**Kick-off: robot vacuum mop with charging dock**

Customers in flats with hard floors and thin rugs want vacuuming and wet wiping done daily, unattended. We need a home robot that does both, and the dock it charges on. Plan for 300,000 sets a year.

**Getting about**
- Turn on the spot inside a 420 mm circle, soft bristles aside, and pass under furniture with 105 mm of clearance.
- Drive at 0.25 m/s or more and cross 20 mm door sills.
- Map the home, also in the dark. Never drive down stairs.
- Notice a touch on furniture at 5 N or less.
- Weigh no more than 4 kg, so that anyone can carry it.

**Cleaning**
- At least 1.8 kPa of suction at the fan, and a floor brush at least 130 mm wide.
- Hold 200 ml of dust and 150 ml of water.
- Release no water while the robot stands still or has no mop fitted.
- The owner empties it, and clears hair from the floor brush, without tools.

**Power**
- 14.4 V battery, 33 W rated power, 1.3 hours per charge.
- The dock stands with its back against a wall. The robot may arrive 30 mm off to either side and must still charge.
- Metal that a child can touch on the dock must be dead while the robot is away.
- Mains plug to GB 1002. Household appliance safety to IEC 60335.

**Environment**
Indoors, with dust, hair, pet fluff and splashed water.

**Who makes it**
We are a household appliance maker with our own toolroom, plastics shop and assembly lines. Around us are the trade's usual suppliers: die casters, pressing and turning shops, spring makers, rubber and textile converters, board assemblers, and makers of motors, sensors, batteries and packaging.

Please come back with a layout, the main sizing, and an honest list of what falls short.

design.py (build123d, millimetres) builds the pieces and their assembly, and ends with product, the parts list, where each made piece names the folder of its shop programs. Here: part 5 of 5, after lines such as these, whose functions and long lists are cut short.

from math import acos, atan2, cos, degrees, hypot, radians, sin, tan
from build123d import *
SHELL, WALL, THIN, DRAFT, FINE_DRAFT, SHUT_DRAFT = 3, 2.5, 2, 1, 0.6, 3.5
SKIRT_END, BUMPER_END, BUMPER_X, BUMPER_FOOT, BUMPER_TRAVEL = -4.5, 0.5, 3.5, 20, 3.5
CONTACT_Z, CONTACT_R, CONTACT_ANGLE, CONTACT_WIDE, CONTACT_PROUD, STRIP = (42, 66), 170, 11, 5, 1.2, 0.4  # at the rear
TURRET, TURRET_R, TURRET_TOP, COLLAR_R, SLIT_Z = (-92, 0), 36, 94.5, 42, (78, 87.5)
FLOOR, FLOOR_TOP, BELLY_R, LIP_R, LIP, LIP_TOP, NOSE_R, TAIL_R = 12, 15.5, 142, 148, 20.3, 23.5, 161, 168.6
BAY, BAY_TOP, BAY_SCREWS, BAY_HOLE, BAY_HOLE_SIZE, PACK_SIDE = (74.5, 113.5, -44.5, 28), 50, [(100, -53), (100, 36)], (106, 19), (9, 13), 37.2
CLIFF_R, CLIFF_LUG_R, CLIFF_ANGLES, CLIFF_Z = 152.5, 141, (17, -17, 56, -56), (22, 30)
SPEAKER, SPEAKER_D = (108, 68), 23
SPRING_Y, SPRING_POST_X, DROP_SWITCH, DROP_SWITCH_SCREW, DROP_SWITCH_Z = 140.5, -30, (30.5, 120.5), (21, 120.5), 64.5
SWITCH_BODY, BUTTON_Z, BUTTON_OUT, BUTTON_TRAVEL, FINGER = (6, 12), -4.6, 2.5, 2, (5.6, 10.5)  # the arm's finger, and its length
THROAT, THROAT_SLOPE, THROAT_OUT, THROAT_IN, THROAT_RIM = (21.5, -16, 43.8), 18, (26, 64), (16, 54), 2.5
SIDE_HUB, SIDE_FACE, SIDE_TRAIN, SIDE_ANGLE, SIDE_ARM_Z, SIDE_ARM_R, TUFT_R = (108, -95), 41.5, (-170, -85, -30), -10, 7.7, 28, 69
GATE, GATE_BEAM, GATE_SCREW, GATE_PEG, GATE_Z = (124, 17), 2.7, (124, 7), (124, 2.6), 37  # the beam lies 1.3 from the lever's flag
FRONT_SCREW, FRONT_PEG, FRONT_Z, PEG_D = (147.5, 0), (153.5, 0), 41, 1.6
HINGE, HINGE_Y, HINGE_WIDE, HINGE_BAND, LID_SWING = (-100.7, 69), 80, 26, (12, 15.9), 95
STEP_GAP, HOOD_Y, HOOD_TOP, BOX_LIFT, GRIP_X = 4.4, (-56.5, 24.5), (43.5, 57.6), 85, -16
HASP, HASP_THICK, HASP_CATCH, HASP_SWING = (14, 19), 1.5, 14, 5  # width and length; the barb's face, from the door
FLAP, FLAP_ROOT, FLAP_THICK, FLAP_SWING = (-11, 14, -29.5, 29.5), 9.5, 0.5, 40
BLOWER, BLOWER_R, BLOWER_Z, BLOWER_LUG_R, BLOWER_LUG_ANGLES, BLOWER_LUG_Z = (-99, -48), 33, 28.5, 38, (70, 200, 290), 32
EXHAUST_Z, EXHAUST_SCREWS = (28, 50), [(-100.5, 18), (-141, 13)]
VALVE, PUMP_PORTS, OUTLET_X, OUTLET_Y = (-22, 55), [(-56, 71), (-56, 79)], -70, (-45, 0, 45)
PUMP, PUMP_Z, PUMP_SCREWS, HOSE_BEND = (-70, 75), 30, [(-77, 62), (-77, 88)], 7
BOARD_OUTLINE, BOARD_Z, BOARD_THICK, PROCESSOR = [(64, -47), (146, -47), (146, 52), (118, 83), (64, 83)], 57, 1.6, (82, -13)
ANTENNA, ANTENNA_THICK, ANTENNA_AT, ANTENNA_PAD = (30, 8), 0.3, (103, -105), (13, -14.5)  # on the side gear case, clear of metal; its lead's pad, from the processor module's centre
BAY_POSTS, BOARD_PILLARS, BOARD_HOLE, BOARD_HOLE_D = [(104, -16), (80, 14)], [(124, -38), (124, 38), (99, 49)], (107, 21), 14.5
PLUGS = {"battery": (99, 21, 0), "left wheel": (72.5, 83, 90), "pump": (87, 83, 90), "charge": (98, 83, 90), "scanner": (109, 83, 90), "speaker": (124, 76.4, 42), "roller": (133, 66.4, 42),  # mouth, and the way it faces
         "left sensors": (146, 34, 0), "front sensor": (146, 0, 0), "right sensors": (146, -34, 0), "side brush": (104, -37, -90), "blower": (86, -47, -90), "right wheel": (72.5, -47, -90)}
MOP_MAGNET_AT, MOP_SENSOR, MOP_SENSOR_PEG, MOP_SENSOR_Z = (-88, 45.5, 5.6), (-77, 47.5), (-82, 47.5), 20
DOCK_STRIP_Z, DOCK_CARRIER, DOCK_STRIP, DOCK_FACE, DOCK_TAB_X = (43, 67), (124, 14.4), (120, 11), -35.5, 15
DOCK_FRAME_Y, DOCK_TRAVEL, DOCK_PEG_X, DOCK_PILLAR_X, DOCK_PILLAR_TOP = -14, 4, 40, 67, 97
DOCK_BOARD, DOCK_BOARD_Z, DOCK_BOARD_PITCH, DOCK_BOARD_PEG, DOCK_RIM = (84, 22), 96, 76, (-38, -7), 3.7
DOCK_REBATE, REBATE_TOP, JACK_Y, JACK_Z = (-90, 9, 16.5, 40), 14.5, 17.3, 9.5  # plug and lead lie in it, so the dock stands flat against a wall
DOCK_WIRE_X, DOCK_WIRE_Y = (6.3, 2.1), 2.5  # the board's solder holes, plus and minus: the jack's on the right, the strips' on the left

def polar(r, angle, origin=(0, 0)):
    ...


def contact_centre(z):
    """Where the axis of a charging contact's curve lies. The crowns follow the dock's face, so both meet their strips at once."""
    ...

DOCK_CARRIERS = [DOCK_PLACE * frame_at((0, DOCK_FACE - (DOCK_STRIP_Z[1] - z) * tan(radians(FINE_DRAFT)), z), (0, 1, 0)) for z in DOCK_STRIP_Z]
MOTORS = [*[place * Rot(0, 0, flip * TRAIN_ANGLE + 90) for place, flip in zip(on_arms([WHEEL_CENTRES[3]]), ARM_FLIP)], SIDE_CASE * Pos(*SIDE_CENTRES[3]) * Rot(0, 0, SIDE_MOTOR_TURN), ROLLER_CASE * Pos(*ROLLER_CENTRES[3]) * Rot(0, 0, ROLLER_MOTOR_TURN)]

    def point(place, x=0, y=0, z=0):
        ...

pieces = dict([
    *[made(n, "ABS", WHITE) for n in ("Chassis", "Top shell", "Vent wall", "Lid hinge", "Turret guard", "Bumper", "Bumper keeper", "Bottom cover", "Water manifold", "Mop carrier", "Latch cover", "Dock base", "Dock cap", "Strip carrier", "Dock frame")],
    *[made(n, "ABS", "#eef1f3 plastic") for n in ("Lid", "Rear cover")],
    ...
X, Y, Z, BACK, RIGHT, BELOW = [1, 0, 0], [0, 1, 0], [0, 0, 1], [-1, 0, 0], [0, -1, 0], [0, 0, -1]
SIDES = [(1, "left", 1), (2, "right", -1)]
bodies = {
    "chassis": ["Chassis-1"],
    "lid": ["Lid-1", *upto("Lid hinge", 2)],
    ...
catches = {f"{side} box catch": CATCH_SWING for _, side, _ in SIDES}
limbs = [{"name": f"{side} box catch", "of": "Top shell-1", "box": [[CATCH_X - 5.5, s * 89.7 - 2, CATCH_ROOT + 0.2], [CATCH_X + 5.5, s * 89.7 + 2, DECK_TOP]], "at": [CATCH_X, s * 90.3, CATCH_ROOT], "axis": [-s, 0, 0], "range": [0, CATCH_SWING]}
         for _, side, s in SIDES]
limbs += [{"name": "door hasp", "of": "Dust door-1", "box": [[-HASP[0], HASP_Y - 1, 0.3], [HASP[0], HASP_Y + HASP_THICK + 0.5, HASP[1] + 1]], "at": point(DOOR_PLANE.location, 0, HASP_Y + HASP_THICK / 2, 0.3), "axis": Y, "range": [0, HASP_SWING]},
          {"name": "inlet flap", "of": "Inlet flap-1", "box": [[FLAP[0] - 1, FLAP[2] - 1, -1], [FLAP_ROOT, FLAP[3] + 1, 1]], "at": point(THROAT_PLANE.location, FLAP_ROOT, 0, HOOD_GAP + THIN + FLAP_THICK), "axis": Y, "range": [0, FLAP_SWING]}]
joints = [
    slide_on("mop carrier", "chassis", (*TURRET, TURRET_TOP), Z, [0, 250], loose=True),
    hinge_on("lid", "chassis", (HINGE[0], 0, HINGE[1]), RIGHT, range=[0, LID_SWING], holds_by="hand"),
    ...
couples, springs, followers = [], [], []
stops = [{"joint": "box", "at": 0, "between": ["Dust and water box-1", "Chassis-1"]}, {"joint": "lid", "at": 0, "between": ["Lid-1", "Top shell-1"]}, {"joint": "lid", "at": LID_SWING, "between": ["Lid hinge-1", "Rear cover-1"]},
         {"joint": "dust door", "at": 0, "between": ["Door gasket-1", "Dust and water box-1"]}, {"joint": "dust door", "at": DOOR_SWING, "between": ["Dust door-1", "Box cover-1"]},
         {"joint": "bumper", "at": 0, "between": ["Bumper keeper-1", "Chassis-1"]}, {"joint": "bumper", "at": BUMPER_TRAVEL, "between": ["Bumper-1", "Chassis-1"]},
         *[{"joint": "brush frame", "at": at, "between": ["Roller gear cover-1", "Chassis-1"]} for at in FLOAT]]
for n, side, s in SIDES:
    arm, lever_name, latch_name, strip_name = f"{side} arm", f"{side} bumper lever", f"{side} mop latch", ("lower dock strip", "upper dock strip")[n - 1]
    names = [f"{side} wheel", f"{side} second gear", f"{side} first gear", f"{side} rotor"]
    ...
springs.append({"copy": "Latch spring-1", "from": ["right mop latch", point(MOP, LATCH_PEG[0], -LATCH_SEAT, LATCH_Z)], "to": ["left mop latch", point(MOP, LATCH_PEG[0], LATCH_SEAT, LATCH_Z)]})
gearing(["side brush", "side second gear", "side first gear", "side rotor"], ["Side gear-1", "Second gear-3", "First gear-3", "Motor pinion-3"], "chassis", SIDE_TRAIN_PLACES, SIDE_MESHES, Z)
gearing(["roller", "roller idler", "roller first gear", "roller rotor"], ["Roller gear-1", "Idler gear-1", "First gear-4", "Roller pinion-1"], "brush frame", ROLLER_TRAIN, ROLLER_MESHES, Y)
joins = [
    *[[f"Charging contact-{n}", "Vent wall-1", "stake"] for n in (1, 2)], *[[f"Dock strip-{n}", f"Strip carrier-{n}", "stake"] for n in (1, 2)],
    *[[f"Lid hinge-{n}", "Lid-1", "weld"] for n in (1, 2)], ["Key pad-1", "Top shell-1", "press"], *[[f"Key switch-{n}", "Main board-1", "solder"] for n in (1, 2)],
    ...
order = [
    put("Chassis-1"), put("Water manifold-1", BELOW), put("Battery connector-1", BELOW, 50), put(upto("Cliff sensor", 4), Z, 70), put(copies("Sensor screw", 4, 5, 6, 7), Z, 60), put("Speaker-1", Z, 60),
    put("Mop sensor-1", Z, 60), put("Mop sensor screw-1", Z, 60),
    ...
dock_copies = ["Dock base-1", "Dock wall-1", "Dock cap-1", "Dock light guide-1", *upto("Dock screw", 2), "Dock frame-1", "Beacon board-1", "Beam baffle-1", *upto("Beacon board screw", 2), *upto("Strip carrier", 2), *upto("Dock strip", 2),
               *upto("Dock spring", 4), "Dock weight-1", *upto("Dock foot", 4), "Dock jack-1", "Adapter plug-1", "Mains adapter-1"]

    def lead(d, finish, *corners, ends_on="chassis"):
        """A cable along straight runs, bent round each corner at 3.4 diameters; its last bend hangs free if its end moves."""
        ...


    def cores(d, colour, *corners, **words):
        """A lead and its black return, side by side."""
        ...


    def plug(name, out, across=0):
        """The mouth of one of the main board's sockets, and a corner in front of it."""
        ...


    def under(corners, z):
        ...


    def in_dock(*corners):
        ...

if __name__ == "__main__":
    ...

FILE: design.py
    # Rails: pack 14.4 V (12 to 16.8 V), 4.5 A, 9 A briefly, through the pack's protection, its connector, a 5 A fuse and a shunt, by which the controller holds the average at 33 W.
    #   Dock 20 V 1.2 A, through the two contacts to a charger that needs no firmware (1 A, 16.8 V). The strips are dead until the dock finds the robot's 10 k resistor across them.
    #   5 V 2 A from a step-down converter that the power key or the dock starts and the controller holds on; switched off, the robot draws 65 uA. On it: processor module with its radio, scanner, pump, speaker. 3.3 V 0.2 A from a regulator behind it: controller, gyroscope, encoders and sensors.
    # Wheel motors (1.2 A peak) and their encoders: one H-bridge each, cables "left wheel" and "right wheel". Wheel drop switches: the same plugs; a wheel that hangs within 2 mm of its full drop stops all drives.
    # Roller motor (2 A peak), side brush motor (0.5 A), pump (0.15 A), scanner motor (0.1 A): one MOSFET and freewheel diode each, cables "roller", "side brush", "pump", "scanner". Both brushes have a shunt that tells a jam.
    # Blower (1.4 A): its own driver on a switched supply, with speed command and speed output in cable "blower". Scanner head: switched 5 V and serial data in cable "scanner".
    # Box: a Hall switch at the board's edge; without the box nothing runs. Mop: a Hall switch in cable "pump"; without the mop the pump stands.
    # Cliff sensors and bumper light gates: cables "left sensors" and "right sensors". Front infrared sensor: "front sensor". Speaker: amplifier, "speaker". The antenna's coaxial lead is soldered to a pad on the processor module's rim.
    # There is no brake and no stop button; either key, on the main board, pauses the drives.
    # Plugs that differ in their pin-out differ in series or pin count, so that no lead fits a socket where it does harm.
    cables = [
        *cores(1.8, "red", (*BOARD_HOLE, BAY_TOP + 4), plug("battery", BOARD_HOLE[0] - PLUGS["battery"][0])[1], plug("battery", -6)[1]),
        *cores(1.6, "yellow", *plug("blower", 9), (76, -82, 66.5), (58, -99, 66.5), (-50, -97, 62), (-60, -68, 57), (-76, -52, 56), point(Pos(*BLOWER, BLOWER_Z), 10, -2, 23)),
        *cores(1.5, "blue", *plug("scanner", 8), (94, 98, 62), (62, 95, 67), (-20, 95, 67), (-44, 96, 62), (-58, 84, 61), (-60, 36, 57), (*polar(29, 42, TURRET), 57)),
        *cores(1.2, "brown", *plug("pump", 16), (-60, 101, 62), (-84, 100, 48), (-98, 92, 47), (-98, PUMP[1], 47), (-98, PUMP[1], PUMP_Z + 7.7)),
        *cores(0.8, "violet", *plug("pump", 12, 3), (-44, 97, 59.5), (-56, 88, 58), (-56, 62, 44), (-62, 56, 40), (-86, 56, 40), (-86, MOP_SENSOR[1], 32), (-86, MOP_SENSOR[1], MOP_SENSOR_Z + 1.2)),
        *[lead(1.4, colour, *plug("charge", 20, 2 * s), (70, 103, 65.5 + s), (-20, 103, 65.5 + s), (-46, 103, 61 + s), (-110, 97, 60 + s), (-141, 40, 58 + s), (-151, 31, z), (contact_centre(z) - 161.9, 30.5, z)) for colour, s, z in zip(("black", "red"), (-1, 1), CONTACT_Z)],
        *[lead(1.3, colour, *under(plug("roller", 6, s), 47), (108, 40, 46), (98, 33.4, 44), point(MOTORS[3], s * 10.85, 0, -40.5), ends_on="brush frame") for colour, s in (("red", 1), ("black", -1))],
        *[lead(1.2, colour, *plug("side brush", 4, s), (PLUGS["side brush"][0] + 2 * s, -47, 63.4), point(MOTORS[2], s * 13, 0, -22)) for colour, s in (("red", 1), ("black", -1))],
        *cores(1, "red", *under(plug("speaker", 6), 46), (*SPEAKER, 46), (*SPEAKER, FLOOR_TOP + 7)),
        *cores(1, "grey", *under(plug("front sensor", 8), FRONT_Z + 9)),
        lead(1.13, "black", *[(PROCESSOR[0] + ANTENNA_PAD[0], y, z) for y, z in ((PROCESSOR[1] + ANTENNA_PAD[1], 60.3), (-34, 60.3), (-44, 67), (-90, 67), (ANTENNA_AT[1], 52), (ANTENNA_AT[1], SIDE_FACE + ANTENNA_THICK))]),
        *[lead(1.4, colour, *in_dock((s * 2.1, JACK_Y - 12, JACK_Z), (s * 2.1, 0, JACK_Z), (x, 0, DOCK_BOARD_Z + DOCK_WIRE_Y), (x, DOCK_FRAME_Y - 3, DOCK_BOARD_Z + DOCK_WIRE_Y))) for colour, s, x in zip(("red", "black"), (1, -1), DOCK_WIRE_X)],
        lead(3, "white", *in_dock((-20, JACK_Y + 6.2, JACK_Z), (-86, JACK_Y + 6.2, JACK_Z), (-110, 22, 1.5), (-122, 50, 1.5), (-100, 88, 1.5), (-50, 95, 14), (-16, 95, 14))),
    ]
    for n, side, s in SIDES:
        sensors = f"{side} sensors"
        near, far = (polar(CLIFF_R, s * a) for a in CLIFF_ANGLES[::2])
        cables += [*cores(1.5, "orange", *plug(f"{side} wheel", 13 if s > 0 else 50), (16, s * 98, 63), (16, s * 95, 41), point(MOTORS[n - 1], 0, 9.4, -34.3), ends_on=f"{side} arm"),
                   *cores(0.8, "white", *plug(f"{side} wheel", 8, 4 * s), (68, s * 107, 66), (DROP_SWITCH[0], s * 107, DROP_SWITCH_Z + 0.6), (DROP_SWITCH[0], s * (DROP_SWITCH[1] - SWITCH_BODY[1] / 2), DROP_SWITCH_Z + 0.6)),
                   *cores(0.8, "green", *under(plug(sensors, 5.5), 50), (near[0] - 3, near[1] + s * 2, 48), (near[0] - 2, near[1], CLIFF_Z[1])),
                   *cores(0.8, "green", *under(plug(sensors, 5.5, 2 * s), 51.5), *[(*polar(155.6, s * a), 51) for a in (22, 30, 38, 46)], (*far, 48), (*far, CLIFF_Z[1])),
                   *cores(0.8, "grey", *under(plug(sensors, 5.5, -2 * s), 51.5), (GATE[0], s * GATE[1], 53), (GATE[0], s * GATE[1], GATE_Z + 9)),
                   lead(1.4, ("black", "red")[n - 1], *in_dock(*[(-DOCK_WIRE_X[2 - n], y, z) for y, z in ((DOCK_FRAME_Y - 3, DOCK_BOARD_Z + DOCK_WIRE_Y), (-5, DOCK_BOARD_Z + DOCK_WIRE_Y), (-5, DOCK_STRIP_Z[n - 1]), (-19, DOCK_STRIP_Z[n - 1]))]),
                        point(DOCK_CARRIERS[n - 1], s * DOCK_TAB_X, s * 3, THIN + STRIP), ends_on=("lower dock strip", "upper dock strip")[n - 1])]
    product = {
        "name": "robot vacuum mop with laser turret and charging dock", "yearly": 300000, "pieces": pieces, "bodies": bodies, "joins": joins, "joints": joints, "limbs": limbs, "stops": stops, "couples": couples, "followers": followers, "springs": springs,
        "drives": [*[{"joint": f"{side} wheel", "by": [f"Wheel motor with encoder-{n}", f"Wheel motor rotor-{n}"], "rated": 0.25, "peak": 0.7, "speed": 530} for n, side, _ in SIDES],
                   {"joint": "roller", "by": ["Roller motor-1", "Roller motor rotor-1"], "rated": 0.07, "peak": 0.15, "speed": 7200},
                   {"joint": "side brush", "by": ["Side brush motor-1", "Side brush motor rotor-1"], "rated": 0.04, "peak": 0.15, "speed": 900},
                   {"joint": "blower", "by": ["Blower-1", "Blower impeller-1"], "rated": 0.009, "peak": 0.02, "speed": 96000},
                   {"joint": "scanner", "by": ["Laser scanner base-1", "Laser scanner head-1"], "rated": 0.004, "peak": 0.01, "speed": 1800}],
        "rolls": {"along": X, "wheels": [["left wheel", "Tyre-1"], ["right wheel", "Tyre-2"], ["caster roller", "Caster roller-1"]]},
        "slings": [["Throat bellows-1", "brush frame", "chassis"]],  # the bellows is fast to both, and folds between them
        "beside": dock_copies, "cables": cables, "order": order,
        "show": [{"move": {"roll": 250, "roller": 2160, "side brush": 720, "scanner": 1080, "blower": 3600}, "seconds": 2, "steady": True},
                 {"move": {"bumper": BUMPER_TRAVEL}, "seconds": 0.3},
                 {"move": {"bumper": 0, "roll": 0, "roller": 3960, "side brush": 1440, "scanner": 1800, "blower": 7200}, "seconds": 1.7, "steady": True},
                 {"move": {"mop carrier": 250}, "seconds": 0.6}, {"move": {"lid": LID_SWING}, "seconds": 0.6}, {"move": catches, "seconds": 0.1}, {"move": {"box": BOX_LIFT}, "seconds": 0.4},
                 {"move": {"door hasp": HASP_SWING}, "seconds": 0.1}, {"move": {"dust door": 90}, "seconds": 0.4}, {"move": {"dust door": 0}, "seconds": 0.3}, {"move": {"door hasp": 0}, "seconds": 0.1},
                 {"move": {"box": 0}, "seconds": 0.3}, {"move": dict.fromkeys(catches, 0), "seconds": 0.1}, {"move": {"lid": 0}, "seconds": 0.4}, {"move": {"mop carrier": 0}, "seconds": 0.5}],
        "spec": {"grams": 3600, "size": [None, 350, None], "volts": 14.4, "watts": 33, "run_hours": 1.3,
                 "flows": [{"of": "air", "in": [THROAT[0], THROAT[1], 40], "out": [*polar(158, 148), sum(EXHAUST_Z) / 2], "open": {"inlet flap": FLAP_SWING}}, {"of": "water", "in": [*VALVE, 30], "out": [OUTLET_X, OUTLET_Y[0], FLOOR - 2.2]}]},
    }
